**Hand-over after the visit to the hospital laboratories group**

They confirm infections by antibody tests on membrane strips. Technicians now dose, rock, drain and wash every strip by hand for half a day. They want a bench machine, an immunoblot strip processor, that runs a stored program alone. We expect to sell 500 a year.

**The work**
- 40 strips a run, because the kits are packed that way. Strips are up to 115 mm long and 3 to 5 mm wide.
- Up to seven liquids in a program, up to 2.5 mL per strip, in 0.1 mL steps. Some reagents are expensive, so what is left over must be recoverable.
- Incubation at 37 °C, in rooms from 15 °C.
- Liquid must run end to end along each strip, with at least 7° of tilt each way.
- A run needs 1.2 L of wash solution on board and makes 1.5 L of waste. Treat the waste as infectious: closed in, and never through a part we have to service.
- Whatever holds the wet strips is thrown away after the run.

**The place**
- Bench space is 700 mm wide, 500 mm deep and 450 mm high with the machine shut, mains plug not counted.
- At most 25 kg empty.
- Spills will happen. They must not reach the electrics.
- Opening it takes one gloved hand and at most 10 N, and must stop all motion.
- Laboratory staff replace worn dosing parts without tools.
- 100 to 240 V through an IEC C14 inlet; safety to IEC 61010-1.

**Money and our shop**
- Works cost below €2,000.
- We are a small instrument maker: sheet metal and hand assembly. Tooling money is €100,000 for the whole product, and four people build it.

The designer's answer:

**What forty wet strips ask for**

A full dose is 40 x 2.5 mL = 100 mL, lying in open troughs that rock. Each trough must be reached by every liquid and by something that empties it. Bench width is the hard limit, and infectious waste decides where suction may act.

**One row, and a head that travels**

Two rows of 20 would be narrower, but the head would need a second driven axis, or a second needle and set of nozzles. One row needs one axis across the tray. Moving the tray under a fixed head fails on width: a 460 mm tray travelling 39 pitches of 11 mm sweeps 889 mm. So the tray stays and the head travels.

The 11 mm pitch gives troughs 9.6 mm wide at the top. Parking space, drive and walls add about 171 mm to the 429 mm between the outer troughs, which makes a 600 mm cabinet. A 15 mm pitch would make it 756 mm.

Bottles beside the tray also fail: the 118 mm waste bottle alone would bring the width to 718 mm. They stand below in an open bay 150 mm deep, with the pumps on its rear wall and the electronics behind that. The tray, its platform and the head sit above on a 3 mm aluminium deck.

**Eight liquids, eight lines**

One pump with a selector valve is cheaper, but every change of liquid would flush expensive reagent away. I give each liquid its own peristaltic pump, hose and nozzle. Running a pump backwards returns what is left. Eight pumps cover seven liquids and a second wash bottle.

The silicone tube is 2.4 x 4 mm on a 20 mm radius. One turn sweeps 2π x 20 x 4.5 mm² = 0.57 mL, or about 0.5 mL after the pinched lengths, so 0.1 mL is a fifth of a turn. Three rollers on a 180° track keep at least one always sealing. The roller gap is 0.7 mm against two walls totalling 1.6 mm, because play and flex open it in use.

Cover, rotor, rollers and tube form a cassette that pulls off the motor's D shaft against two 45° catches, at an estimated 20 N. The tube is then wound in from the open back without tools.

**Rocking without spilling**

A 7.5 mm crank and a 58 mm link move the platform 50 mm behind its pivots. That tilts it about 9° one way and 8° the other. At the full 9.2° a 12.5 mm deep trough still holds a wedge 77 mm long: ½ x 12.5 x 77 x 9.4 = 4.5 mL.

The 2 mm aluminium platform carries an 80 W foil heater. Warming 100 g of water, the tray and the platform by 22 K takes about 24 kJ, or five minutes before losses. A 60 °C cut-out sits in series.

**Emptying a trough whose floor is never quite in place**

The platform stops low at the rear, where a needle comes down. Driving it to a fixed height would either miss the floor or jam on it. Instead a 17.5 mm crank lets a sprung slide follow it down. The stroke is 35 mm and the floor is met after about 34 mm, so the floor stops the needle. The spring gives 1.0 N at the bottom and 2.5 N at the top. At mid-stroke the motor lifts about 2.2 N x 17.5 mm = 39 N mm plus friction, against 140 N mm of holding torque.

Two ribs in each trough, 9 mm high with a 2 mm slot between them, pass the liquid and keep a flat strip away from the needle.

The head runs on a ball rail, drawn by a toothed belt at 40 mm a turn. Its 479 mm of travel includes a park position over a well, where the lines are primed and the needle is rinsed.

**Waste that meets no pump**

A liquid pump for waste would itself become infectious. A diaphragm pump draws air from the waste bottle through a hydrophobic filter, and a relief valve holds suction to 0.2 bar. The hoses enter a turret that stands still while a screw collar turns round it, so opening the bottle doesn't twist them. A float switch signals full.

**Where spills go**

A welded pan lies under the tray and the parked head. Under the tray it holds 465 x 152 x 5 mm = 0.35 L up to its notches, three and a half full doses. Beyond that, the left rear notch spills through the link's open slot in the deck, toward the rocker's motor and sensor. These need a drip guard that leads to a base drain. A gutter catches drips from the pumps. A sloping shield roofs the supply, inlet and controller, and the base has drains. One unbroken film covers the keys and screen.

**The skin, and what €100,000 of tools allows**

An injection tool for a 600 mm hood would take most of the tooling money. The hood is cast polyurethane from a low-pressure mould, with 4 mm walls, draft and cast-in inserts. The small parts do earn injection tools: there are 4,000 pump heads and 12,000 rollers a year, besides caps and throwaway polystyrene trays. They need even walls and draft.

The chassis is laser-cut and folded steel, 1 and 1.5 mm, with pressed-in nuts; holes stay clear of the bends. The slide, nozzle block, link and well are milled acetal. Bottles are blown, so their corners are round.

The lid is 4 mm PETG, formed and routed, with PETG pads glued under it. Gloves from infected samples touch it, and alcohol disinfectants craze acrylic. It weighs about 0.70 kg with its centre 142 mm from the hinge, a moment of 0.97 N m. Two 0.45 N m friction hinges add 0.9 N m. At the 258 mm finger arch that makes about 7 N to open.

A reed switch at each side of the lid blocks every step line by its own circuit when the lid lifts. That stops the eleven steppers but not the vacuum pump and the fan, which each circuit must cut too. With only one, a reed that sticks would leave the head moving over a hand. If only one of the two answers an opening, the controller starts no further run.

**Bought in**

Steppers, rails, belt, pulleys, drag chain, luer fittings, heater, vacuum pump, filter, 24 V supply, switched C14 inlet, fan and friction hinges are catalogue parts.

**Order of assembly**

1. Press nuts and studs into the sheets; fit the controller and vacuum pump to the base.
2. Build the pumps on their wall; add wall, posts, bay floor, sides and feet.
3. Build pan, rocker, rail, arm, belt and chain on the deck, lay the chain's hoses and leads, and screw the deck down.
4. Fit panel, cover and lid to the hood, and screw it on from below.
5. Connect hoses and wires, close the rear panel, and add the bottles.

**Check against the brief**

- 40 strips, 115 mm long: met; about 118 mm lies flat in front of the ribs.
- Seven liquids: met, with eight lines; the user adds the pickup hoses. Recovery of reagent: met by reversing.
- 2.5 mL per strip: met, 4.5 mL at full tilt; splashing to be tested.
- 0.1 mL steps: to be tested. A step is smaller than the delivery between two rollers, so pulsation matters.
- 37 °C: to be tested, evenness above all.
- Tilt of 7°: met, 8° on the weaker side.
- Wash and waste: met, about 1.8 L in two wash bottles and 1.8 L of waste at the float. The wash caps have no opening for a hose, so they come off for the run.
- Waste closed in, clear of serviced parts: partly missed. No pump carries it, but the needle and its hose do, and must be disinfected before service. Before release they must become one throwaway set, changed by laboratory staff. The filter is to be tested.
- Throwaway holder: met.
- Size: met, 603 x 453 x 393 mm over pulls, mains switch and lid arch.
- 25 kg: 22.5 kg is budgeted; to be weighed.
- Spills: missed once the pan overflows, until the rocker drive has its drip guard; then to be tested.
- Lid: about 7 N, met. Motion stop: missed for the vacuum pump and fan until the reed circuits cut them; for the steppers to be tested; it rests on the two reed switches and the controller. PETG against the laboratories' disinfectants: to be tested before release.
- Tool-free change of worn dosing parts: met for the pump tubes and rollers, with the 20 N pull to be tested; missed for the hoses in the drag chain, which need tools. Before release these and the waste hose need a route, clear of the electrics, that staff can open by hand along its whole length; opening it must stop all motion too, and its room has to be worked out.
- C14 inlet: met. 100 to 240 V: rests on the bought supply, to be tested. IEC 61010-1: to be tested.
- Works cost and tooling: not costed. Parts, labour and tools must be added up against €2,000 and €100,000 before release, and the hours per machine against four people building 500 a year.

Trade-offs I accept: the two lower pumps have no headroom for a luer inlet and take plain 1.6 mm bore hose. Nothing is meant to be autoclaved. Below about 30°, where 0.97 N m x cos 30° = 0.84 N m meets the hinges' 0.9 N m, the lid may sink shut.

Four things called for before release are not in the model yet: the throwaway needle and hose set, the hose route that opens by hand, the rocker's drip guard, and the lid's cut-off for the vacuum pump and fan.

design.py (build123d, millimetres) builds the pieces and their assembly, and ends with product, the parts list, where each made piece names the folder of its shop programs. Its other words: bodies: what moves as one, the first standing still; joins: how the copies of a body hold; joints: a tree, each at 0 in the pose drawn; stops: copies that meet at the end of a range; loops: pins that close a linkage; couples: gears, screws, belts and cables; followers: pushed along until they touch; springs: their two ends; cables: drawn only; order: each copy with the way it comes from, and how far; show: about six seconds of the product at work; along: threaded on before the wire is fixed; in_place: wound, tied or threaded where it sits; carries: the load of its use; yearly: how many are made in a year; spec: the ratings, loads, sizes and flows of such a product; aside: pushed off its place meanwhile. Part 1 of 4:

FILE: design.py
from math import asin, copysign, cos, degrees, radians, sin, sqrt, tan

from build123d import *


# Cabinet
WIDTH, DEPTH, HEIGHT = 600, 446, 384
FOOT_H, FOOT_SEAT, WALL_H = 15, 4.2, 270
THICK, THIN, ALU, DECK_T = 1.5, 1, 2, 3  # base and pump wall; covers; brackets; deck
SIDE = WIDTH / 2
BASE_TOP = FOOT_H + THICK
SEAM = BASE_TOP + WALL_H
DECK_TOP = SEAM + DECK_T
CORNER_R, POST_W, POST_D = 12, 26, 32
BAY, BAY_D = SIDE - POST_W, 150
FLOOR_Z, FLOOR_D, KICK_Z = 25.5, 123, 35
VENT_AT, VENT_PITCH, VENT_COUNT, VENT_D = (326, 205.5), (8, 9.5), (15, 8), 2.5
PULL_AT, PULL_FRAME, PULL_BODY, PULL_DEEP = (85, 149), (49, 28), (31, 20), 16
FLANGE, BOLT_X = 24, SIDE - 16  # flanges and their screws
M3_CLEAR, M4_CLEAR = 3.4, 5
CLINCH = {3: (4.2, 6.3, 1.5), 4: (5.4, 7.9, 2)}  # shank, body, height
FOOT_Y, SIDE_LOW_Y, SIDE_TOP_Y, REAR_Z = (44, DEPTH - 44), (230,), (70, 240, 410), (60, 250)
POST_X, POST_Y = BAY - 12, (40, 95)
WALL_Y, WALL_LOW_X = BAY_D + 13, (-200, 0, 200)
WALL_STUDS = [(x, WALL_Y) for x in WALL_LOW_X[::2]]
GUTTER, DAM_T = [(x, FLOOR_D + 11) for x in (-230, 30, 230)], 3
DRAINS = [(0, 60), (-8, 380), (-245, 230)]

# Hood, lid and panel
HOOD_Z, HOOD_WALL, HOOD_ROOF, DRAFT = SEAM + 1, 4, 6, 1
CREASE, SLOPE = 320, 43
LID_X, LID_FRONT, LID_BACK, LID_T, LID_Z, LID_GAP = 278, 80, 325, 4, HEIGHT - 2, 1.5
EAR_W, EAR_L, ARCH_W, ARCH_H, ARCH_BACK = 32, 25, 76, 7, 8
SCOOP, SCOOP_Y, SCOOP_DEEP, SCOOP_SLOPE = (60, 34), 90, 12, 25  # room for a fingertip under the arch
HINGE_X, HINGE_Y, HINGE_Z, LID_OPEN = LID_X - 17, 346, HEIGHT - HOOD_ROOF, 100  # hinges
PAD, PAD_Y, PAD_HOLES = (26, 26, 6), -19, [(-7, -20), (7, -20)]
STAY_X, STAY_W, STAY_SLOT, STAY_DROP, STAY_HOLES = -262.5, 14, 5.4, 12, [(11, -7), (11, 7)]  # lid stay
LID_PIN, HOOD_PIN = Vector(STAY_X, 266, LID_Z - PAD[2] - STAY_DROP), Vector(STAY_X, 200, HINGE_Z - STAY_DROP)
LID_SWITCH_Y, MAGNET_OFFSET = 110, 8  # the magnet faces one blade of the reed
LEAF_HOLES = [(25, -10), (25, 10)]
COVER_X = LID_X - EAR_W - 1
COVER_STUDS = [(s * (COVER_X - 11), y) for s in (-1, 1) for y in (370, 425)]
HOOD_BOLTS = [(x, y) for x in (-200, 200) for y in (15, DEPTH - 15)]
PANEL_UP = 46.5
PANEL = Plane((0, PANEL_UP * cos(radians(SLOPE)), CREASE + PANEL_UP * sin(radians(SLOPE))), (1, 0, 0), (0, -sin(radians(SLOPE)), cos(radians(SLOPE))))
KEYPAD, KEYPAD_T, OVERLAY_T, BEZEL_W, SCREEN, LCD = (250, 60), 0.5, 0.2, 124, (97, 33), (110, 44)
KEY, KEY_X, KEY_SKIRT, KEY_FLANGE = (20, 14), 93, 5.6, (23, 17)
KEYS = [(-KEY_X, 14.5), (-KEY_X, -14.5), (KEY_X, 18.5), (KEY_X, 0), (KEY_X, -18.5)]
PCB_T, PANEL_BOARD, PANEL_DEEP, PILOT_D, PILOT_DEEP = 1.6, (244, 54), 11, 2.3, 8.5
PANEL_HOLES = [(x, y) for x in (-116, 116) for y in (-15, 15)]
LCD_HOLES = [(x, y) for x in (-51, 51) for y in (-18, 18)]

# Dosing pumps; each is built with z out of the wall and y up
PUMP_PITCH = 79
PUMP_AT = [(-161.5 + k * PUMP_PITCH, 183.5) for k in range(6)] + [(135 + k * PUMP_PITCH, 101.5) for k in range(2)]
HEAD, HEAD_DEEP, HEAD_R, HEAD_WALL = (67, 66), 26, 8, 2
LOOP_R, GROMMET_Z, LABEL, LABEL_AT = 20, 242, (26, 10), (2, 41)
TUBE_D, TUBE_BORE, TUBE_Z, PINCH = 4, 2.4, 13, 0.7  # play and flex open it to 0.8 of two walls; inside of the head
TRACK_R, ROLLER_D, ROLLER_L, PIN_D, HUB_D = LOOP_R + TUBE_D / 2, 12.8, 16.3, 6, 10
PLATE_T, DISC_Z, DISC_T, END_PLAY, ROOF_Z = 2.5, 4, 3, 0.3, HEAD_DEEP - HEAD_WALL
ORBIT, ROLLER_Z = TRACK_R - PINCH - ROLLER_D / 2, DISC_Z + DISC_T + END_PLAY
CATCH_W, CATCH_Z, CATCH_BARB, WINDOW_H, PORT_D, PORT_THREAD = 8, 17, 0.7, 3, 6.6, 6.35
NEMA, NEMA_PITCH, NEMA_PILOT, SHAFT_D, SHAFT_L = 42.3, 31, 22, 5, 24  # NEMA 17
NEMA_HOLES = [(x * NEMA_PITCH / 2, y * NEMA_PITCH / 2) for x, y in ((-1, -1), (1, 1), (-1, 1), (1, -1))]

# Bottles
WASTE_AT, WASTE_D, WASTE_H, WASTE_SHOULDER, WASTE_WALL = (-200, 64), 118, 224, 191, 3
WASH_AT, WASH_W, WASH_R, WASH_H, WASH_WALL = [(-99, 67), (-16, 67)], 78, 18, 201, 2.4
NECK_D, NECK_PITCH, NECK_THREAD, CAP_THREAD, CAP_D, CAP_H, CAP_CEILING, CAP_TOP = 54, 3, 11, 6, 61, 22, 1.7, 4.5  # the neck's thread runs on past the cap's
TURRET_D, TURRET_TOP, TURRET_ROOF, TURRET_FLANGE_D, TURRET_WALL = 28, 23.5, 1.5, 51.5, 2
GASKET_T, ELBOWS, FLOAT_AT = 2, [(-5.2, 3.6), (5.2, 3.6)], (0, -5.8)
CAP_PORTS = {6: ELBOWS, 6.2: [FLOAT_AT]}
WASTE_PORTS, FILTER_AT = [(WASTE_AT[0] + dx, 274) for dx in (-55, -35)], (-255, 75)

# Tray and rocker
TROUGHS, PITCH, TROUGH_L, DIVIDER, TRAY_H, TRAY_WALL, TRAY_RIM = 40, 11, 130, 1.4, 14, 1.5, (460, 139)
STRIP_STOP, STOP_H, STOP_GAP, STOP_Y = (5, 1.1), 9, 2, TROUGH_L / 2 - 10.5
TRAY_BODY = (TROUGHS * PITCH - DIVIDER + 2 * TRAY_WALL, TROUGH_L + 2 * TRAY_WALL)
TRAY_X, TRAY_SHIFT, PIVOT_Y, PIVOT_Z, TABLE_UP, TABLE_X = -6, -5, 211, 308, 11, 230
TRAY_PLAY, LIP_L, LIP_ANGLE = 0.2, 11, 65
WASHER_T = 0.8  # a steel washer seats each shoulder screw on aluminium
PAN_X, PAN_END, PAN_Y, PAN_H, BUSH_D, NOTCH_W, NOTCH_DEEP = TABLE_X + WASHER_T + 3.5, 280, 78, 9, 7, 12, 2
LEVER, THROW, LINK_L, LINK_W, LINK_T, LINK_EYE = 50, 7.5, 58, 12, 5, 5.1
ROCK_Y, ROCK_Z = PIVOT_Y + LEVER, PIVOT_Z - sqrt(LINK_L**2 - THROW**2)
ROCK_X, LINK_X = TRAY_X - TABLE_X - 4 + SHAFT_L, TRAY_X - TABLE_X - WASHER_T - 4.7
CRANK_T, CRANK_HUB, CRANK_TIP, LIFT_THROW, SHAFT_SEAT, PIN_SEAT = 6.5, 10, 4.5, 17.5, 5.02, 4.98
BRACKET_STUDS = [(ROCK_X - 12, ROCK_Y + dy) for dy in (-18, 18)]
PAN_STUDS = [(-200, 190), (200, 190), (200, ROCK_Y + 18)]
HEATER, FOAM_T, CUTOUT_HOLES = (430, 110), 5, [(-12, 0), (12, 0)]

# Traverse and head; the head is built from the arm's left face, the rail's middle and the carriage's top
RAIL_L, RAIL_X, RAIL_Y, RAIL_PITCH, CARRIAGE_X, CARRIAGE_L, CARRIAGE_H = 525, 11, 331, 25, -21, 34.7, 13
RAIL_BOLTS = [(RAIL_X + k * RAIL_PITCH, RAIL_Y) for k in range(-10, 9, 3)]
PARK, TRAVEL = 254, (-477, 2)
NEEDLE_X, ROD_X, ROD_Y, ROD_D, ARM_H = -15, -17, 27, 5, 66.5
HEAD_AT = Vector(PARK - NEEDLE_X, RAIL_Y, DECK_TOP + CARRIAGE_H)
CARRIAGE_HOLES = [(x, y) for x in (-7.5, 7.5) for y in (-10, 10)]
ARM_BOLTS = [(CARRIAGE_X + x, y) for x, y in CARRIAGE_HOLES]
ROD_AT, ROD_L, ROD_TAP, ROD_BORE = (ROD_X, ROD_Y), ARM_H - 2 * ALU, 6, 5.8  # the rod guides only the spring
LIFT_Z, LIFT_SHAFT, SLIDE_X, SLIDE_T = 25.5, 11, -10, 13.5
GUIDE_Y, GUIDE_Z, GUIDE_L, GUIDE_PITCH = -33.5, 29.5, 66, 20  # miniature 9 profile rail
GUIDE_BOLTS = [(GUIDE_Y, GUIDE_Z + k * GUIDE_PITCH) for k in (-1, 0, 1)]
RUNNER_AT, RUNNER_HOLES = (GUIDE_Y, 47.5), [(x, y) for x in (-5, 5) for y in (-7.5, 7.5)]
SLIDE_BOLTS = [(RUNNER_AT[0] + y, RUNNER_AT[1] + x) for x, y in RUNNER_HOLES]
SLIDE_LOW, SLIDE_TOP, SLIDE_FRONT, TOWER_L, NEEDLE_SEAT = 38.5, 51, -45, 8, 3.63
NEEDLE_D, NEEDLE_WALL, NEEDLE_Y, NEEDLE_TIP, NEEDLE_Z, NEEDLE_R, NEEDLE_END, HOSE_LAP = 3.6, 0.5, PIVOT_Y + 56 - RAIL_Y, 44.5, 60, 7.5, -12, 13
BLOCK, BLOCK_Y, BLOCK_Z, BLOCK_BOLTS, BLOCK_PILOT = (20, 68, 8), PIVOT_Y - RAIL_Y, 49, (-24, 24), 10
NOZZLE_D, NOZZLE_WALL, NOZZLE_L, NOZZLE_TIP, NOZZLES = 2.1, 0.4, 21, 40, [(k - 3.5) * 7 for k in range(8)]
TUBE_GRIP, SPRING_D, SPRING_WIRE, SPRING_L = 0.07, 6.8, 0.4, ARM_H - ALU - SLIDE_TOP
WELL_W, WELL_L, WELL_H, WELL_WALL, WELL_DEEP, SUMP_DEEP = 18, 83, 32.5, 3, 10.5, 12.8  # the sump's floor is 0.8 under the lowered needle
WELL_PEGS, PEG_DEEP = (17, 67), 12
WELL_STUDS = [(PARK, RAIL_Y + NEEDLE_Y - x) for x in WELL_PEGS]
PULLEY_R, BELT_T, BELT_Z, BELT_FACE, DRIVE_X, IDLER_X = 6.1, 0.65, DECK_TOP + 20, 46, -245, 281
BELT_Y = RAIL_Y + BELT_FACE + BELT_T + PULLEY_R
CLAMP_X, CLAMP_HOLES = -14, [(0, -7.5), (0, 7.5)]
BUMPER_D = 8
BUMPERS = [(HEAD_AT.X + CARRIAGE_X + end + s * (CARRIAGE_L + BUMPER_D) / 2, RAIL_Y - 10.5) for s, end in zip((-1, 1), TRAVEL)]
HOME_AT, LIFT_HOME, ROCK_HOME = (-245, RAIL_Y + 22), (30, 52), 29
CHAIN_IN, CHAIN_OUT, CHAIN_R, CHAIN_PITCH = (20, 10), (29, 15), 28, 20  # drag chain, width and height
CHAIN_Y, CHAIN_FIXED, CHAIN_LOOP, CHAIN_MOVING = 409.5, -25, 235, -50  # the moving end is measured from the head
CHAIN_HOLES = [(0, -6.5), (0, 6.5)]
CHAIN_BOLTS, CHAIN_POSTS = [(CHAIN_FIXED, CHAIN_Y + y) for x, y in CHAIN_HOLES], [(CHAIN_MOVING, CHAIN_Y - RAIL_Y + y) for x, y in CHAIN_HOLES]
DECK_PORTS = [(-65, CHAIN_Y), (-95, CHAIN_Y), (-262, 200)]
LEAD_CLIP, HOSE_CLIP, ARM_CLIP, CLIP_SIZES, CLIP_BAND, CLIP_T, CLIP_REACH = (-246, 122), (-224, 198), (-60, 50), (6, 12, 12), 1.2, 2.6, 8

# Electrics and vacuum
BOARD, BOARD_AT, BOARD_Z = (240, 120), (140, 383), FOOT_H + 8
BOARD_HOLES = [(x, y) for x in (-114, 0, 114) for y in (-54, 45)]
USB_X, SERIAL_X = -92, -28
MOTOR_PLUGS = [(s * (14 + 17.5 * k), -53) for s, ks in ((-1, range(5, -1, -1)), (1, range(5))) for k in ks]
PLUGS = {"thermistor": (-112, 28), "float": (-112, 16), "panel": (-112, 0), "home 1": (16, 52), "home 2": (30, 52), "home 3": (44, 52),
         "fan": (58, 52), "vacuum": (72, 52), "heater": (113, -8), "power": (113, 28), "lid": (-112, -16), "lid 2": (-112, -28)}
PANEL_PLUG = (-70, 0)
SUPPLY_AT, INLET_AT, FAN_AT = (110, 185), (245, 200), (-150, 200)
SHIELD, SHIELD_AT, SHIELD_FALL, SHIELD_HOLES = (272, 127), (136, 258), 3, [(-110, 10), (110, 10)]
ON_SHIELD = Pos(SHIELD_AT[0], DEPTH - THIN, SHIELD_AT[1]) * Rot(Y=-SHIELD_FALL)
REAR_EARTH, BASE_EARTH, SIDE_EARTH, WALL_EARTH = (245, 140), (255, 300), (BOLT_X, 330), (100, WALL_Y)
SUPPLY_HOLES = [(x, y) for x in (-58.5, 58.5) for y in (-38.5, 38.5)]
FAN_HOLES = [(x, y) for x in (-25, 25) for y in (-25, 25)]
INLET_CUT = (27.5, 47.5)  # IEC 60320 C14 with switch
MAINS_AT, MAINS_TILT, MAINS_WELL, MAINS_HEEL, MAINS_PIN = (0, 14, 2), 9, (19.2, 13), (7.5, 3), 1.6  # the switch's inside is built from its pivot
STEM_D, STEM_L, PLUNGER_D, PLUNGER_L, CLICK_D, CLICK_WIRE = 4.4, 10.5, 2.6, 5.5, 2.4, 0.35
BLADE, BLADE_DEEP, BLADE_TILT, BLADE_ROOM, CONTACT_X = (16, 4.5, 0.5), 13, 15, (16.2, 4.8, 16), 7
PLUNGER_TIP = (BLADE_DEEP * cos(radians(BLADE_TILT)) - BLADE[2] - PLUNGER_D / 2) / cos(radians(MAINS_TILT + BLADE_TILT)) + PLUNGER_D / 2
CLICK_L = PLUNGER_TIP - PLUNGER_L
VACUUM_AT, EXHAUST_AT, VACUUM_HOLES = (-190, 300), (-120, 300), [(x, y) for x in (-30, 30) for y in (-17, 17)]

LOW, HIGH = (Align.CENTER, Align.CENTER, Align.MIN), (Align.CENTER, Align.CENTER, Align.MAX)
CUT = Mode.SUBTRACT


def shifted(points, by):
    return [(x + by[0], y + by[1]) for x, y in points]


def both_sides(x, ys):
    return [(s * x, y) for s in (-1, 1) for y in ys]


def block(x, y, z, mode=Mode.ADD):
    """A box between two limits on each axis."""
    with Locations((sum(x) / 2, sum(y) / 2, sum(z) / 2)):
        Box(abs(x[1] - x[0]), abs(y[1] - y[0]), abs(z[1] - z[0]), mode=mode)


def holes(plane, d, points, reach=8):
    """Round holes that reach to both sides of the plane."""
    with Locations(plane), Locations(*points):
        Cylinder(d / 2, 2 * reach, mode=CUT)


def slab(plane, size, radius, height, points=((0, 0),), taper=0, mode=Mode.ADD):
    """Rounded rectangles, extruded from the plane."""
    with BuildSketch(plane) as plan, Locations(*points):
        RectangleRounded(*size, radius)
    extrude(plan.sketch, abs(height), dir=plane.z_dir * copysign(1, height), taper=taper, mode=mode)


def turned(*profile, mode=Mode.ADD):
    """A profile of (radius, z) or (radius, z, fillet), revolved about z."""
    with BuildSketch(Plane.XZ) as section:
        outline(*profile)
    revolve(section.sketch, Axis.Z, mode=mode)


def outline(*corners):
    """A polygon of (x, y) or (x, y, fillet)."""
    face = Face(Wire.make_polygon([c[:2] for c in corners]))
    for x, y, radius in (c for c in corners if len(c) == 3):
        face = face.fillet_2d(radius, [face.vertices().sort_by_distance((x, y, 0))[0]])
    add(face if face.normal_at().Z > 0 else -face)


def folded(plane, t, path, start, end):
    """Sheet that lies left of the path, with bends of inside radius t (or a corner's third number), from start to end along the plane's normal."""
    ways = [(Vector(b[:2]) - Vector(a[:2])).normalized() for a, b in zip(path, path[1:])]
    right, left = [], []
    for point, before, after in zip(path, ways[:1] + ways, ways + ways[-1:]):
        turn, inner = round(before.cross(after).Z), (*point, t)[2]
        away = Vector(0, 0, 1).cross(before + after) * t / (1 + before.dot(after))
        right.append((*point[:2], *[inner + t * (turn > 0)] * abs(turn)))
        left.append((point[0] + away.X, point[1] + away.Y, *[inner + t * (turn < 0)] * abs(turn)))
    with BuildSketch(plane.offset(start)) as section:
        outline(*right, *left[::-1])
    extrude(section.sketch, end - start)


def motor_seat(plane, bolts=4):
    holes(plane, NEMA_PILOT + 0.4, [(0, 0)])
    holes(plane, M3_CLEAR, NEMA_HOLES[:bolts])


# ---------------------------------------------------------------- cabinet

FEET = both_sides(BOLT_X, FOOT_Y)
BASE_BOLTS = both_sides(BOLT_X, SIDE_LOW_Y) + both_sides(POST_X, POST_Y) + [(x, WALL_Y) for x in WALL_LOW_X]
DECK_BOLTS = both_sides(BOLT_X, SIDE_TOP_Y) + both_sides(POST_X, POST_Y)
GROMMETS = [(x - LOOP_R, GROMMET_Z) for x, z in PUMP_AT]


def make_base():
    with BuildPart() as base:
        with BuildSketch(Plane.XY.offset(FOOT_H)):
            outline((1 - SIDE, 0, CORNER_R), (SIDE - 1, 0, CORNER_R), (SIDE - 1, DEPTH, 3), (1 - SIDE, DEPTH, 3))
        extrude(amount=THICK)
        top = Plane.XY.offset(BASE_TOP)
        holes(top, 4, [BASE_EARTH])
        holes(top, M4_CLEAR, FEET + BASE_BOLTS + shifted(VACUUM_HOLES, VACUUM_AT))
        holes(top, M3_CLEAR + 0.2, GUTTER)
        holes(top, CLINCH[3][0], shifted(BOARD_HOLES, BOARD_AT))
        holes(top, 6, DRAINS)
        holes(top, 9, [EXHAUST_AT])
    return base.part


def make_post():
    """The right post and bay cheek, about its middle height; turned over, it is the left one."""
    half = WALL_H / 2
    with BuildPart() as post:
        folded(Plane.XY, THIN, [(BAY, BAY_D + 15), (BAY, 0), (SIDE, 0, CORNER_R - THIN), (SIDE, POST_D)], -half, half)
        for s in (-1, 1):
            block((BAY, BAY + THIN), (20, 115), (s * half, s * (half - 3)), CUT)
        folded(Plane.XZ, THIN, [(BAY - 21, -half), (BAY + THIN, -half), (BAY + THIN, half), (BAY - 21, half)], -113.5, -21.5)
        holes(Plane.XY, CLINCH[4][0], [(POST_X, y) for y in POST_Y], half)
    return post.part


def make_right_side():
    front, back = POST_D + 0.5, DEPTH - THIN
    with BuildPart() as side:
        folded(Plane.XZ, THIN, [(SIDE - FLANGE, BASE_TOP), (SIDE, BASE_TOP), (SIDE, SEAM), (SIDE - FLANGE, SEAM)], 2.5 - back, -front - 2.5)
        folded(Plane.XY, THIN, [(SIDE - 10, front), (SIDE, front), (SIDE, back), (SIDE - FLANGE, back)], BASE_TOP + 2.5, SEAM - 2.5)
        holes(Plane.XY.offset(BASE_TOP), CLINCH[4][0], [(BOLT_X, y) for y in FOOT_Y + SIDE_LOW_Y])
        holes(Plane.XY.offset(SEAM), CLINCH[4][0], [(BOLT_X, y) for y in SIDE_TOP_Y])
        holes(Plane.XZ.offset(-back), CLINCH[4][0], [(BOLT_X, z) for z in REAR_Z])
        holes(Plane.XY.offset(BASE_TOP), 4, [SIDE_EARTH])
        with BuildSketch(Plane.YZ.offset(SIDE)):
            with Locations(VENT_AT), GridLocations(*VENT_PITCH, *VENT_COUNT):
                Circle(VENT_D / 2)
            with Locations(PULL_AT):
                RectangleRounded(PULL_BODY[0] + 0.3, PULL_BODY[1] + 0.3, 2)
        extrude(amount=-THIN, mode=CUT)
    return side.part


def make_left_side():  # vents and pull as on the right
    return mirror(make_right_side(), Plane.YZ)


def make_pump_wall():
    with BuildPart() as wall:
        folded(Plane.YZ, THICK, [(BAY_D + 22, SEAM), (BAY_D, SEAM), (BAY_D, BASE_TOP), (BAY_D + 22, BASE_TOP)], 0.5 - BAY, BAY - 0.5)
        face = Plane.XZ.offset(-BAY_D)
        for x, z in PUMP_AT:
            motor_seat(face.shift_origin((x, BAY_D, z)), 2)
        holes(face, 6, GROMMETS)
        holes(face, 8, WASTE_PORTS)
        holes(face, 8.4, [FILTER_AT])
        holes(Plane.XY.offset(BASE_TOP), CLINCH[4][0], [(x, WALL_Y) for x in WALL_LOW_X])
        holes(Plane.XY.offset(SEAM), M4_CLEAR, WALL_STUDS)
        holes(Plane.XY.offset(BASE_TOP), 4, [WALL_EARTH])
    return wall.part


def make_bay_floor():
    """A raised shelf, a gutter under the pumps, and a kick strip against the wall."""
    gutter = BASE_TOP + THIN
    with BuildPart() as floor:
        folded(Plane.YZ, THIN, [(BAY_D - 1.2, KICK_Z), (BAY_D - 1.2, gutter), (FLOOR_D, gutter), (FLOOR_D, FLOOR_Z), (0, FLOOR_Z), (0, BASE_TOP)], 0.5 - BAY, BAY - 0.5)
        block((-1, 10), (BAY_D - 1.2, BAY_D - 0.2), (KICK_Z, KICK_Z + 1.5))
        holes(Plane.XY.offset(BASE_TOP), 3, GUTTER)
    return floor.part


def make_gutter_dam():
    with BuildPart() as dam:
        slab(Plane.XY, (BAY_D - 1.2 - FLOOR_D, FLOOR_Z - BASE_TOP - THIN), THIN, DAM_T)
    return dam.part


def make_rear_panel():  # its top flange slopes down to a drip edge over the shield
    face = Plane.XZ.offset(-DEPTH)
    with BuildPart() as rear:
        folded(Plane.YZ, THIN, [(DEPTH - 9, BASE_TOP + 0.5), (DEPTH, BASE_TOP + 0.5), (DEPTH, SEAM - 0.5), (DEPTH - 9, SEAM - 2.5)], FLANGE + 1 - SIDE, SIDE - FLANGE - 1)
        slab(face.shift_origin((0, DEPTH, BASE_TOP + WALL_H / 2)), (WIDTH - 4, WALL_H - 6), 2, THIN)
        holes(face, M4_CLEAR, both_sides(BOLT_X, REAR_Z) + shifted(FAN_HOLES, FAN_AT))
        holes(face, M3_CLEAR, shifted(SUPPLY_HOLES, SUPPLY_AT))
        holes(Plane(ON_SHIELD * Plane.XZ.location), M3_CLEAR, SHIELD_HOLES)
        holes(face, 4, [REAR_EARTH])
        with BuildSketch(face):
            with Locations(INLET_AT):
                RectangleRounded(*INLET_CUT, 1)
            with Locations((BOARD_AT[0] + USB_X, BOARD_Z + 7.5)):
                RectangleRounded(14, 13, 1)  # USB type B
            with Locations((BOARD_AT[0] + SERIAL_X, BOARD_Z + 8)):
                RectangleRounded(33, 14, 1)  # DE-9
            for dz in range(-24, 25, 6):
                with Locations((FAN_AT[0], FAN_AT[1] + dz)):
                    SlotOverall(2 * round(sqrt(28**2 - dz**2)), 4)
        extrude(amount=THIN, mode=CUT)
    return rear.part


def make_drip_shield():  # roofs the supply, the inlet and the controller, and sheds to a drain at their left
    with BuildPart() as shield:
        folded(Plane.YZ, THIN, [(-SHIELD[1], 10), (-SHIELD[1], 0), (0, 0), (0, 16)], -SHIELD[0] / 2, SHIELD[0] / 2)
        holes(Plane.XZ, CLINCH[3][0], SHIELD_HOLES)
    return shield.part


def make_deck():
    edge = HOOD_WALL + 1.5
    with BuildPart() as deck:
        with BuildSketch(Plane.XY.offset(SEAM)):
            with Locations((0, DEPTH / 2)):
                RectangleRounded(WIDTH - 2 * edge, DEPTH - 2 * edge, 8)
            with Locations((DRIVE_X, BELT_Y)):  # slots tension the belt
                SlotCenterToCenter(8, NEMA_PILOT + 0.4, mode=CUT)
                with Locations(*NEMA_HOLES):
                    SlotCenterToCenter(8, M3_CLEAR, mode=CUT)
            with Locations((LINK_X - LINK_T / 2, ROCK_Y)):
                RectangleRounded(LINK_T + 6, LINK_W + 14, 2, mode=CUT)
        extrude(amount=DECK_T)
        top = Plane.XY.offset(DECK_TOP)
        holes(top, M4_CLEAR, DECK_BOLTS)
        holes(top, M4_CLEAR + 0.4, HOOD_BOLTS)
        holes(top, M3_CLEAR + 0.2, PAN_STUDS + BRACKET_STUDS)
        holes(top, CLINCH[3][0], RAIL_BOLTS + BUMPERS + CHAIN_BOLTS + [HOME_AT])
        holes(top, 4, [(IDLER_X, BELT_Y), BASE_EARTH, LEAD_CLIP, HOSE_CLIP, *WALL_STUDS])
        holes(top, 20, DECK_PORTS)
    return deck.part


def make_flush_pull():
    with BuildPart() as pull:
        slab(Plane.XY, PULL_FRAME, 2, THICK)
        fillet(pull.edges().group_by(Axis.Z)[-1], 0.8)
        slab(Plane.XY, PULL_BODY, 2.5, -PULL_DEEP, taper=DRAFT)
        with BuildPart(mode=CUT) as pocket:
            slab(Plane.XY.offset(THICK), (PULL_BODY[0] - 3, PULL_BODY[1] - 3), 1.2, -PULL_DEEP, taper=DRAFT)
            fillet(pocket.edges().group_by(Axis.Z)[0], 0.6)
    return pull.part


# ---------------------------------------------------------------- hood

def hood_body(wall, roof):
    """The hood's solid form, set in by a wall and a roof."""
    with BuildPart() as body:
        with BuildSketch(Plane.XY.offset(HOOD_Z)):
            x, front, rear = SIDE - wall, CORNER_R - wall, 7 - wall
            outline((-x, wall, front), (x, wall, front), (x, DEPTH - wall, rear), (-x, DEPTH - wall, rear))
        extrude(amount=HEIGHT - roof - HOOD_Z, taper=DRAFT)
        split(bisect_by=PANEL.offset(-wall), keep=Keep.BOTTOM)
        if not wall:
            fillet([e for e in body.edges() if e.bounding_box().min.Z > CREASE - 1], 4)
    return body.part


def make_hood(drilled=True):
    top, side, slot_end, bevel = Plane.XY.offset(HEIGHT), LID_X + LID_GAP, HINGE_Y + 12, HOOD_ROOF - 1
    with BuildPart() as hood:
        add(hood_body(0, 0))
        add(hood_body(HOOD_WALL, HOOD_ROOF), mode=CUT)
        with BuildSketch(Plane.XY.offset(LID_Z)):
            outline((-side, LID_FRONT - LID_GAP, 15), (side, LID_FRONT - LID_GAP, 15), (side, slot_end), (-side, slot_end))
        extrude(amount=LID_T, mode=CUT)
        block((-COVER_X - LID_GAP, COVER_X + LID_GAP), (LID_BACK, DEPTH), (HEIGHT - THIN, HEIGHT), CUT)
        with BuildSketch(top):  # the opening inside the lid's ledge
            x, back = LID_X - 8, COVER_X - 22
            outline((0, LID_FRONT + 8), (x, LID_FRONT + 8, 8), (x, LID_BACK - 20), (side, LID_BACK - 20), (side, slot_end), (back, slot_end), (back, DEPTH - 16, 6), (0, DEPTH - 16))
            mirror(about=Plane.YZ)
        extrude(amount=-HOOD_ROOF - 1, mode=CUT)
        with BuildSketch(Plane.YZ):  # the slots' ends clear the ears to 30 degrees past the stay's stop
            outline((slot_end, HEIGHT - bevel), (slot_end + bevel, HEIGHT), (slot_end, HEIGHT))
        extrude(amount=side, both=True, mode=CUT)
        slab(Plane.XY.offset(LID_Z), [size + 2 * HOOD_WALL for size in SCOOP], 14, HEIGHT - LID_Z - SCOOP_DEEP - HOOD_WALL, [(0, SCOOP_Y)], SCOOP_SLOPE)
        slab(top, SCOOP, 10, -SCOOP_DEEP, [(0, SCOOP_Y)], SCOOP_SLOPE, CUT)
        with BuildPart():  # bosses for cast-in inserts
            slab(Plane.XY.offset(DECK_TOP), (10, 18), 2, HEIGHT - DECK_TOP, [(x, y + (-4 if y < DEPTH / 2 else 4)) for x, y in HOOD_BOLTS], taper=-0.5)
            add(hood_body(HOOD_WALL / 2, HOOD_ROOF / 2), mode=Mode.INTERSECT)
        with Locations(*[(x, y, DECK_TOP) for x, y in HOOD_BOLTS]):
            Cylinder(2.5, 8, align=LOW, mode=CUT)
        with Locations(*ROOF_INSERTS):
            Cylinder(2, 4, align=HIGH, mode=CUT)
        holes(top, 5, COVER_STUDS)
        with BuildSketch(PANEL.offset(-PANEL_DEEP)):  # pads for the panel board
            with Locations(*[(x, -3) for x, y in PANEL_HOLES[::2]]):
                Rectangle(10, 54)
        extrude(amount=10.5, dir=(0, 0, 1))
        slab(PANEL, (KEYPAD[0] + 0.6, KEYPAD[1] + 0.6), 8.3, -KEYPAD_T, mode=CUT)
        slab(PANEL, (LCD[0] + 2, LCD[1] + 2), 1, -HOOD_WALL, mode=CUT)
        slab(PANEL, (KEY[0] + 1, KEY[1] + 1), 3, -HOOD_WALL, KEYS, mode=CUT)
        if drilled:
            holes(PANEL.offset(-PANEL_DEEP), PILOT_D, PANEL_HOLES, PILOT_DEEP)
    return hood.part


def lid_outline():
    with BuildSketch() as plan:
        ear = LID_X - EAR_W
        outline((0, LID_FRONT + ARCH_BACK), (ARCH_W / 4, LID_FRONT + ARCH_BACK, 30), (ARCH_W / 2, LID_FRONT, 10), (LID_X, LID_FRONT, 14), (LID_X, LID_BACK + EAR_L, 2),
                (ear, LID_BACK + EAR_L, 2), (ear, LID_BACK, 3.5), (0, LID_BACK))
        mirror(about=Plane.YZ)
    return plan.sketch


def lid_former(offset=0):
    """All that lies under the lid's lower face, or under a face parallel to it: a plate with the finger arch."""
    radius = (ARCH_W**2 / 4 + ARCH_H**2) / (2 * ARCH_H)
    with BuildPart() as former:
        block((-SIDE, SIDE), (LID_FRONT - 60, LID_BACK + 60), (-1, offset))
        with Locations(Location((0, LID_FRONT, ARCH_H - radius), (90, 0, -90))):
            Sphere(radius + offset)
        split(bisect_by=Plane.XY.offset(-1))
    return former.part


def make_lid():
    with BuildPart() as lid:
        extrude(lid_outline(), LID_T + ARCH_H + 1)
        add(lid_former(LID_T), mode=Mode.INTERSECT)
        add(lid_former(), mode=CUT)
    return lid.part


def make_hinge_pad():  # two carry the hinges, the third the stay
    with BuildPart() as pad:
        slab(Plane.XY, PAD[:2], 2, PAD[2], [(0, PAD_Y)])
        holes(Plane.XY, 4, PAD_HOLES)
    return pad.part


def make_stay():
    """Its eye is on the lid's pin; the hood's pin meets the slot's far end when the lid is open."""
    hinge = Vector(STAY_X, HINGE_Y, HINGE_Z)
    reach = ((LID_PIN - hinge).rotate(Axis.X, -LID_OPEN) + hinge - HOOD_PIN).length
    near, far = (LID_PIN - HOOD_PIN).length - 4, round(reach - (STAY_SLOT - 5) / 2, 1)
    with BuildPart() as stay:
        with BuildSketch():
            SlotCenterPoint((far / 2, 0), (far, 0), STAY_W)
            SlotCenterPoint(((near + far) / 2, 0), (far, 0), STAY_SLOT, mode=CUT)
            Circle(STAY_SLOT / 2, mode=CUT)
        extrude(amount=ALU)
    return stay.part


def make_stay_bracket():
    with BuildPart() as bracket:
        folded(Plane.XZ, ALU, [(20, 0), (0, 0), (0, -STAY_DROP - 7)], -16, 16)
        holes(Plane.XY, M3_CLEAR, STAY_HOLES)
        holes(Plane.YZ, 4.1, [(0, -STAY_DROP)])
    return bracket.part


def make_top_cover():
    with BuildPart() as cover:
        folded(Plane.YZ, THIN, [(DEPTH - 5, HEIGHT), (LID_BACK + 2, HEIGHT), (LID_BACK + 2, HEIGHT - 10), (LID_BACK - 8, HEIGHT - 10)], -COVER_X, COVER_X)
        holes(Plane.XY.offset(HEIGHT), 3, COVER_STUDS)
    return cover.part


def make_keypad():
    with BuildPart() as keypad:
        slab(Plane.XY, KEYPAD, 8, KEYPAD_T)
        slab(Plane.XY, SCREEN, 1, KEYPAD_T, mode=CUT)
        slab(Plane.XY, (KEY[0] + 1, KEY[1] + 1), 3, KEYPAD_T, KEYS, mode=CUT)
    return keypad.part


def make_overlay():
    """One unbroken clear film seals the keys and the screen."""
    with BuildPart() as overlay:
        slab(Plane.XY, KEYPAD, 8, OVERLAY_T)
    return overlay.part


def make_display_bezel():
    with BuildPart() as bezel:
        slab(Plane.XY, (BEZEL_W, KEYPAD[1]), 0.5, KEYPAD_T)
        slab(Plane.XY, SCREEN, 1, KEYPAD_T, mode=CUT)
    return bezel.part


def make_key():
    with BuildPart() as key:
        slab(Plane.XY.offset(-KEY_SKIRT), KEY, 2.5, KEY_SKIRT, taper=DRAFT)
        fillet(key.edges().group_by(Axis.Z)[-1], 0.6)
        slab(Plane.XY.offset(-KEY_SKIRT), KEY_FLANGE, 4, 1.2, taper=DRAFT)  # keeps the key in the hood
        slab(Plane.XY.offset(-KEY_SKIRT), (KEY[0] - 3, KEY[1] - 3), 1, KEY_SKIRT - 1.5, taper=DRAFT, mode=CUT)
        slab(Plane.XY.offset(-1.5), (6.2, 6.2), 1.2, 5.8 - PANEL_DEEP, taper=DRAFT)  # socket for the switch's square head
        block((-1.875, 1.875), (-1.875, 1.875), (-PANEL_DEEP, -1.5), CUT)
    return key.part


def make_panel_board():
    with BuildPart() as board:
        slab(Plane.XY, PANEL_BOARD, 2, PCB_T)
        holes(Plane.XY, 3.2, PANEL_HOLES + LCD_HOLES)
        holes(Plane.XY, 1.8, [(x, y + dy) for x, y in KEYS for dy in (-4.5, 4.5)])  # pegs of the switches
    return board.part


def make_controller():
    with BuildPart() as board:
        slab(Plane.XY, BOARD, 2, PCB_T)
        holes(Plane.XY, 3.2, BOARD_HOLES + [(SERIAL_X + dx, 50.9) for dx in (-12.5, 12.5)])
    return board.part


# ---------------------------------------------------------------- pumps

def head_form(wall):
    with BuildPart() as form:
        slab(Plane.XY, (HEAD[0] - 2 * wall, HEAD[1] - 2 * wall), HEAD_R - wall, HEAD_DEEP - wall, taper=DRAFT)
        fillet(form.edges().group_by(Axis.Z)[-1], 3 - wall)
    return form.part


def make_pump_cover():
    """With rotor, rollers and tube it is a cassette, which pushes on to the motor's shaft and pulls off again."""
    with BuildPart() as cover:
        add(head_form(0))
        add(head_form(HEAD_WALL), mode=CUT)
        with BuildPart() as track:  # the rollers close the tube against it
            for radius, taper, mode in ((TRACK_R + 1.5, 0.5, Mode.ADD), (TRACK_R - 0.1, -0.5, CUT)):
                with BuildSketch(Plane.XY.offset(ROOF_Z)), Locations((0, 20)):
                    SlotCenterToCenter(40, 2 * radius, 90)
                extrude(amount=5 - ROOF_Z, taper=taper, mode=mode)
            split(bisect_by=Plane.XZ.offset(-12))
        r, mouth = HUB_D / 2, ROOF_Z - 4  # a bearing for the hub keeps the track true to the rotor
        turned((r - 0.05, ROOF_Z), (r - 0.01, mouth + 0.5), (r + 0.4, mouth), (r + 1.3, mouth), (r + 1.4, ROOF_Z))
        holes(Plane.XZ.offset(-HEAD[1] / 2), PORT_D, [(-LOOP_R, TUBE_Z), (LOOP_R, TUBE_Z)], 4)
        for s in (-1, 1):  # windows for the catches
            block((-CATCH_W / 2 - 0.5, CATCH_W / 2 + 0.5), (s * (HEAD[1] / 2 - 4), s * HEAD[1] / 2), (CATCH_Z, CATCH_Z + WINDOW_H), CUT)
        block((1.3 - HEAD[0] / 2, HEAD[0] / 2 - 1.3), (-3, 3), (0, 2.8), CUT)  # room for the base's gate
    return cover.part


def make_pump_base():
    y, rib = HEAD[1] / 2 - HEAD_WALL - 0.3, DISC_Z + DISC_T - 0.5
    with BuildPart() as base:
        turned((TRACK_R - 2, PLATE_T), (TRACK_R - 0.3, PLATE_T), (TRACK_R - 0.4, rib), (TRACK_R - 1.9, rib))  # keeps the tube on the rollers
        with Locations(*NEMA_HOLES[:2]):
            Cone(3.2, 3.4, rib, align=LOW, mode=CUT)
        slab(Plane.XY, (HEAD[0] - 2 * HEAD_WALL - 0.3, 2 * y + 0.3), HEAD_R - HEAD_WALL, PLATE_T, taper=DRAFT)
        turned((11, 0), (13.2, 0), (13, DISC_Z - END_PLAY), (11, DISC_Z - END_PLAY))  # thrust ring for the rotor
        turned((0, 0), (11.1, 0), (11.2, DISC_Z), (0, DISC_Z), mode=CUT)
        holes(Plane.XY, M3_CLEAR, NEMA_HOLES[:2])
        with BuildPart():  # catches; their 45 degree backs let the cassette go at a pull of 20 N
            with BuildSketch(Plane.YZ):
                outline((y - 1.7, PLATE_T), (y + 0.05, PLATE_T), (y - 0.1, CATCH_Z - 0.1), (y + CATCH_BARB, CATCH_Z + CATCH_BARB), (y + CATCH_BARB - 0.02, CATCH_Z + 1.2),
                        (y - 0.6, CATCH_Z + 4), (y - 1.45, CATCH_Z + 4))
                mirror(about=Plane.YZ)
            extrude(amount=CATCH_W, both=True)
            slab(Plane.XY, (CATCH_W, 2 * HEAD[1]), 1, HEAD_DEEP, taper=DRAFT, mode=Mode.INTERSECT)
    return base.part


def make_rotor():
    """Its disc leaves the tube's width to the track, so the tube is wound in from the cassette's open back."""
    r, face, top = LOOP_R - TUBE_D / 2, DISC_Z + DISC_T, ROOF_Z - END_PLAY
    with BuildPart() as rotor:
        turned((0, DISC_Z), (r + 0.05, DISC_Z), (r, face), (0, face))
        with BuildSketch(Plane.XY.offset(face)):
            Circle(HUB_D / 2)
            with PolarLocations(ORBIT, 3, 90):
                Circle(PIN_D / 2)
        extrude(amount=top - face, taper=0.5)
        with BuildSketch(Plane.XY.offset(top)):  # it floats along the D shaft, whose flat drives it
            Circle(SHAFT_D / 2 + 0.03)
            split(bisect_by=Plane.XZ.offset(-2.03))
        extrude(amount=TUBE_Z - top, taper=-0.5, mode=CUT)
        turned((0, DISC_Z), (SHAFT_D / 2 + 0.5, DISC_Z), (SHAFT_D / 2 + 0.15, TUBE_Z), (0, TUBE_Z), mode=CUT)
        with Locations((0, 0, DISC_Z)), PolarLocations(ORBIT, 3, 90):
            Cone(1.3, 1.1, top - DISC_Z, align=LOW, mode=CUT)
    return rotor.part


def make_roller():
    bore, r = PIN_D / 2 + 0.03, ROLLER_D / 2
    with BuildPart() as roller:
        turned((bore + 0.08, 0), (r - 0.7, 0), (r - 0.07, 0.6), (r, ROLLER_L / 2), (bore, ROLLER_L / 2))
        mirror(about=Plane.XY.offset(ROLLER_L / 2))
    return roller.part


def make_label():
    with BuildPart() as label:
        slab(Plane.XY, LABEL, 1.5, KEYPAD_T)
    return label.part


# ---------------------------------------------------------------- bottles

def waste_form(wall):
    """The round bottle's solid form, set in by a wall; a low step rings the neck."""
    r, neck, step = WASTE_D / 2, NECK_D / 2, WASTE_SHOULDER + 11.5
    with BuildPart() as form:
        with BuildSketch(Plane.XZ):
            outline((-wall, 0), (r, 0, 12), (r, WASTE_SHOULDER, 20), (neck + 6.5, step - 3.5, 1.5), (neck + 5, step, 3.5), (neck, step, 1.5), (neck, WASTE_H + wall), (-wall, WASTE_H + wall))
            if wall:
                offset(amount=-wall, kind=Kind.INTERSECTION)
        revolve(axis=Axis.Z)
    return form.part


def make_waste_bottle():
    with BuildPart() as bottle:
        add(waste_form(0))
        add(waste_form(WASTE_WALL), mode=CUT)
    return bottle.part


def wash_form(wall):
    """The square bottle's solid form; its diagonal lies along x."""
    shoulder, neck = WASH_H - 22 - wall, NECK_D / 2 - wall
    with BuildPart() as form:
        with BuildSketch(Plane.XY.offset(wall)):
            RectangleRounded(WASH_W - 2 * wall, WASH_W - 2 * wall, WASH_R - wall, rotation=45)
        extrude(amount=shoulder - wall)
        fillet(form.edges().group_by(Axis.Z)[0], 8 - wall)
        fillet(form.edges().group_by(Axis.Z)[-1], 11.5 - wall)
        turned((0, shoulder - 1), (neck + wall + 0.4, shoulder - 1), (neck + wall + 0.4, shoulder), (neck, shoulder, wall + 0.3), (neck, WASH_H), (0, WASH_H))
    return form.part


def make_wash_bottle():
    with BuildPart() as bottle:
        add(wash_form(0))
        add(wash_form(WASH_WALL), mode=CUT)
    return bottle.part


def cap_shell(ribs, rib_d, bead, rise=0):
    """A ribbed cap with a bead round its skirt; the bottle's rim lies on z = 0, and the ceiling may rise to take a flange."""
    r, neck, ceiling, top, low = CAP_D / 2, NECK_D / 2, CAP_CEILING + rise, CAP_TOP + rise, CAP_TOP + rise - CAP_H
    with BuildPart() as cap:
        turned((0, ceiling), (neck, ceiling), (neck, -CAP_THREAD), (neck + 0.6, -CAP_THREAD), (neck + 0.8, low), (r, low), (r - 0.5, top, 2), (0, top))
        turned((r - 1, low), (r + bead, low), (r + bead - 0.05, low + 2.5), (r - 1, low + 2.5))
        with Locations((0, 0, low)), PolarLocations(r - 0.3, ribs, 180 / ribs):
            Cone(rib_d / 2, rib_d / 2 - 0.35, CAP_H - 2.5, align=LOW)
    return cap.part


def make_wash_cap():
    return cap_shell(48, 1.6, 0.9)


def make_waste_cap():
    """A screw collar; it turns round the turret, which stays still on its hoses."""
    with BuildPart() as cap:
        add(cap_shell(20, 3.6, 3, TURRET_WALL))
        holes(Plane.XY, TURRET_D + 1.2, [(0, 0)])
    return cap.part


def make_turret():  # its flange lies between collar and gasket
    r, flange, shoulder, roof = TURRET_D / 2, TURRET_FLANGE_D / 2, CAP_CEILING + TURRET_WALL, TURRET_TOP - TURRET_ROOF
    with BuildPart() as turret:
        turned((0, CAP_CEILING), (flange, CAP_CEILING), (flange - 0.05, shoulder), (r + 0.3, shoulder), (r, TURRET_TOP, 1), (0, TURRET_TOP))
        turned((0, CAP_CEILING), (r + 0.3 - TURRET_WALL, CAP_CEILING), (r - TURRET_WALL, roof, 0.6), (0, roof), mode=CUT)
        for d, points in CAP_PORTS.items():
            holes(Plane.XY.offset(TURRET_TOP), d, points)
    return turret.part


def make_cap_gasket():
    with BuildPart() as gasket:
        turned((20, 0), (NECK_D / 2 + 0.1, 0), (NECK_D / 2 + 0.1, GASKET_T), (20, GASKET_T))
    return gasket.part


# ---------------------------------------------------------------- tray and rocker

def make_tray():
    x, y, rim = TRAY_RIM[0] / 2, TRAY_RIM[1] / 2, TRAY_H - TRAY_WALL
    with BuildPart() as tray:
        with BuildSketch(Plane.XY.offset(rim)):  # a cut corner marks trough 1
            outline((6 - x, -y), (x, -y, 5), (x, y, 5), (-x, y, 5), (-x, 6 - y))
        extrude(amount=TRAY_WALL)
        slab(Plane.XY.offset(rim), TRAY_BODY, 2.5, -rim, taper=DRAFT)
        fillet(tray.edges().group_by(Axis.Z)[0], 2)
        with BuildPart(mode=Mode.PRIVATE) as trough:
            slab(Plane.XY.offset(TRAY_H), (PITCH - DIVIDER, TROUGH_L), 1.2, -rim, taper=DRAFT)
            fillet(trough.edges().group_by(Axis.Z)[0], 0.7)
            stops = both_sides((STOP_GAP + STRIP_STOP[0]) / 2, [STOP_Y])  # two ribs let the liquid through to the needle and keep the strip from it
            slab(Plane.XY.offset(TRAY_WALL), STRIP_STOP, 0.4, STOP_H, stops, DRAFT, CUT)
        with GridLocations(PITCH, 1, TROUGHS, 1):
            add(trough.part, mode=CUT)
    return tray.part


def make_platform():
    """Built about its pivots; flared lips on all four sides lead the tray to its seat, and leave its end rims free for fingers."""
    def flared(size):
        heel = Vector(size / 2 + TRAY_PLAY + ALU * tan(radians(LIP_ANGLE / 2)), TABLE_UP - ALU)
        tip = heel + Vector(LIP_L, 0).rotate(Axis.Z, LIP_ANGLE)
        return [(-tip.X, tip.Y), (-heel.X, heel.Y), (heel.X, heel.Y), (tip.X, tip.Y)]

    with BuildPart() as platform:
        folded(Plane.YZ, ALU, shifted(flared(TRAY_BODY[1]), (TRAY_SHIFT, 0)), 13 - TABLE_X, TABLE_X - 13)
        folded(Plane.XZ, ALU, flared(TRAY_BODY[0]), 30, LEVER + 8)
        folded(Plane.XZ, ALU, [(TABLE_X, -6), (TABLE_X, TABLE_UP), (-TABLE_X, TABLE_UP), (-TABLE_X, -6)], -LEVER - 8, 26)
        holes(Plane.YZ, 4.1, [(0, 0)], TABLE_X)
        holes(Plane.YZ.offset(-TABLE_X), 4.1, [(LEVER, 0)])
        holes(Plane.XY.offset(TABLE_UP), 3, CUTOUT_HOLES)
    return platform.part


def make_drip_pan():
    """A channel under the tray and the parked head; the towers and the end are TIG-welded into it, liquid-tight, in a jig."""
    with BuildPart() as pan:
        folded(Plane.YZ, ALU, [(-PAN_Y, PAN_H), (-PAN_Y, 0), (PAN_Y, 0), (PAN_Y, PAN_H)], -PAN_X, PAN_END)
        holes(Plane.XY, 3, shifted(PAN_STUDS + BRACKET_STUDS + WELL_STUDS, (-TRAY_X, -PIVOT_Y)))
    return pan.part


def make_pan_end():
    y = PAN_Y - ALU
    with BuildPart() as end:
        with BuildSketch():
            outline((-y, ALU, ALU), (y, ALU, ALU), (y, PAN_H), (-y, PAN_H))
        extrude(amount=ALU)
    return end.part


def make_pan_tower():
    """A cross wall of the pan that rises to carry one of the platform's bushes."""
    pivot = PIVOT_Z - DECK_TOP
    with BuildPart() as tower:
        add(make_pan_end())
        with BuildSketch():
            outline((-24, PAN_H), (24, PAN_H), (8, pivot + 8, 4), (-8, pivot + 8, 4))
        extrude(amount=ALU)
        holes(Plane.XY, BUSH_D, [(0, pivot)])
        slab(Plane.XY, (NOTCH_W, 2 * NOTCH_DEEP), 1.5, ALU, both_sides(LEVER, [PAN_H]), mode=CUT)  # room for the link's screw, whichever way round it is welded
    return tower.part

def make_prime_well():
    """The parked nozzles prime and flush into it; the needle, on the z axis, empties it and is rinsed. It lifts off its two studs."""
    with BuildPart() as well:
        slab(Plane.XY, (WELL_L + WELL_W + 2 * WELL_WALL, WELL_W + 2 * WELL_WALL), 4, -WELL_H, [(WELL_L / 2, 0)])
        with BuildSketch():
            SlotCenterPoint((WELL_L / 2, 0), (0, 0), WELL_W)
        extrude(amount=-WELL_DEEP, mode=CUT)
        holes(Plane.XY, WELL_W, [(0, 0)], SUMP_DEEP)
        holes(Plane.XY.offset(-WELL_H), M3_CLEAR, [(x, 0) for x in WELL_PEGS], PEG_DEEP)
    return well.part


def make_insulation():
    with BuildPart() as pad:
        slab(Plane.XY, HEATER, 4, FOAM_T)
        slab(Plane.XY, (38, 24), 4, FOAM_T, mode=CUT)
    return pad.part


def make_rocker_bracket():
    """Built about the motor's axis, on its flange."""
    up = SEAM - ROCK_Z
    with BuildPart() as bracket:
        folded(Plane.XZ, ALU, [(0, -ROCK_HOME - 8), (0, up), (-20, up)], -26, 26)
        motor_seat(Plane.YZ)
        holes(Plane.YZ, CLINCH[3][0], [(0, -ROCK_HOME)])
        holes(Plane.XY.offset(up), M3_CLEAR + 0.2, shifted(BRACKET_STUDS, (-ROCK_X, -ROCK_Y)))
    return bracket.part


def make_crank():
    """The tapped hole takes the rocker's pin, the reamed one the needle's; a set screw bears on the shaft's flat."""
    lean = asin((CRANK_HUB - CRANK_TIP) / LIFT_THROW)
    with BuildPart() as crank:
        with BuildSketch():
            Circle(CRANK_HUB)
            with Locations((0, -LIFT_THROW)):
                Circle(CRANK_TIP)
            flank = [(r * cos(lean), y - r * sin(lean)) for r, y in ((CRANK_HUB, 0), (CRANK_TIP, -LIFT_THROW))]
            outline(*flank, *[(-x, y) for x, y in flank[::-1]])
        extrude(amount=CRANK_T)
        holes(Plane.XY, SHAFT_SEAT, [(0, 0)])
        holes(Plane.XY, 4, [(0, -THROW)])
        holes(Plane.XY, PIN_SEAT, [(0, -LIFT_THROW)])
        holes(Plane.XZ.offset(-CRANK_HUB), 3, [(0, CRANK_T / 2)], CRANK_HUB)
    return crank.part


def make_link():
    with BuildPart() as link:
        with BuildSketch(), Locations((LINK_L / 2, 0)):
            SlotCenterToCenter(LINK_L, LINK_W)
        extrude(amount=LINK_T)
        holes(Plane.XY, LINK_EYE, [(0, 0), (LINK_L, 0)])
    return link.part


# ---------------------------------------------------------------- head

def make_arm():
    belt_z, nose, tail, tab = BELT_Z - HEAD_AT.Z, BLOCK_Y - 33, BELT_FACE - 5, 6
    chin, lug, low = BLOCK_Z - 5, (GUIDE_Y - 6, GUIDE_Y + 6), GUIDE_Z - GUIDE_L / 2
    with BuildPart() as arm:
        with BuildSketch(Plane.YZ):
            outline((36, 5), (36, belt_z - 14), (tail, belt_z - 14), (tail, ARM_H - 5), (nose, ARM_H - 5), (nose, chin, 2), (lug[0], chin, 6), (lug[0], low, 2), (lug[1], low, 2), (lug[1], 5))
        extrude(amount=ALU)
        folded(Plane.XZ, ALU, [(-34, 0), (ALU, 0), (ALU, 10)], -34, 22)
        for front, rear in ((nose, tab - ROD_Y), (ROD_Y - tab, tail)):  # the top flange stiffens the arm
            folded(Plane.XZ, ALU, [(ALU, ARM_H - 10), (ALU, ARM_H), (SLIDE_X + 1, ARM_H)], -rear, -front)
        with BuildSketch(Plane.XY.offset(ARM_H)):  # the rod's tab goes on to carry the drag chain
            with Locations((ROD_X + tab / 2, ROD_Y)):
                Rectangle(3 * tab, 2 * tab)
            x, y = CHAIN_MOVING, CHAIN_Y - RAIL_Y
            outline((-6, ROD_Y), (ROD_X - tab, ROD_Y + tab), (x - 8, y - 14, 4), (x - 8, y + 14, 4), (x + 8, y + 14, 4), (-6, tail + 8, 4))
        extrude(amount=-ALU)
        folded(Plane.XY, ALU, [(ALU, BELT_FACE - 8), (ALU, BELT_FACE), (CLAMP_X - 8, BELT_FACE)], belt_z - 14, belt_z + 14)
        holes(Plane.XY, M3_CLEAR, ARM_BOLTS)
        holes(Plane.XY, M3_CLEAR, [ROD_AT], ARM_H)
        holes(Plane.XY.offset(ARM_H), CLINCH[3][0], CHAIN_POSTS)
        motor_seat(Plane.YZ.shift_origin((0, 0, LIFT_Z)))
        holes(Plane.YZ, M3_CLEAR, [(BLOCK_Y + y, BLOCK_Z) for y in BLOCK_BOLTS])
        holes(Plane.YZ, CLINCH[3][0], [LIFT_HOME, *GUIDE_BOLTS])
        holes(Plane.YZ, 4, [ARM_CLIP])
        holes(Plane.XZ.offset(-BELT_FACE), CLINCH[3][0], shifted(CLAMP_HOLES, (CLAMP_X, belt_z)))
    return arm.part


def make_belt_clamp():
    with BuildPart() as clamp:
        slab(Plane.XY, (14, 26), 2, ALU)
        holes(Plane.XY, M3_CLEAR, CLAMP_HOLES)
    return clamp.part


def make_guide_rod():
    r = ROD_D / 2
    with BuildPart() as rod:
        turned((0, 0), (r - 0.3, 0), (r, 0.3), (r, ROD_L - 0.3), (r - 0.3, ROD_L), (0, ROD_L))
        holes(Plane.XY, 3, [(0, 0)], ROD_TAP)
        holes(Plane.XY.offset(ROD_L), 3, [(0, 0)], ROD_TAP)
    return rod.part


def make_slide():
    """Built lying down: x runs to the rear, y up, z toward the arm. It is screwed to the lift carriage, and the crank pin runs under its bridge."""
    bridge, leg, rear, tower, pad, top = LIFT_Z + LIFT_THROW + 2.5, LIFT_THROW + CRANK_TIP, ROD_Y + 6, SLIDE_FRONT + TOWER_L, NEEDLE_Z - 4, NEEDLE_Z + 4
    with BuildPart() as slide:
        with BuildSketch():
            outline((SLIDE_FRONT, SLIDE_LOW, 1), (-leg, SLIDE_LOW, 1), (-leg, bridge, 3.2), (leg, bridge, 3.2), (leg, SLIDE_LOW, 1), (rear, SLIDE_LOW, 1), (rear, SLIDE_TOP, 1),
                    (5 - leg, SLIDE_TOP, 3.2), (-leg, pad, 1), (tower, pad, 3.2), (tower, top, 1), (SLIDE_FRONT, top, 1))
        extrude(amount=-SLIDE_T)
        holes(Plane.XY, M3_CLEAR, SLIDE_BOLTS, SLIDE_T)
        holes(Plane.XZ.offset(-SLIDE_TOP), ROD_BORE, [(ROD_Y, ROD_X - SLIDE_X)], 20)
        holes(Plane.YZ.offset(tower), NEEDLE_SEAT, [(NEEDLE_Z, NEEDLE_X - SLIDE_X)], 10)
        holes(Plane.XY, 3, [(SLIDE_FRONT + TOWER_L / 2, NEEDLE_Z)], SLIDE_T)  # a set screw holds the needle
    return slide.part


def make_needle():  # it stretches the hose's 3 mm bore by a fifth
    with BuildPart() as needle:
        with BuildLine(Plane.YZ):
            FilletPolyline((NEEDLE_Y, NEEDLE_TIP), (NEEDLE_Y, NEEDLE_Z), (NEEDLE_END, NEEDLE_Z), radius=NEEDLE_R)
        with BuildSketch(Plane.XY.offset(NEEDLE_TIP)), Locations((0, NEEDLE_Y)):
            Circle(NEEDLE_D / 2)
            Circle(NEEDLE_D / 2 - NEEDLE_WALL, mode=CUT)
        sweep()
    return needle.part
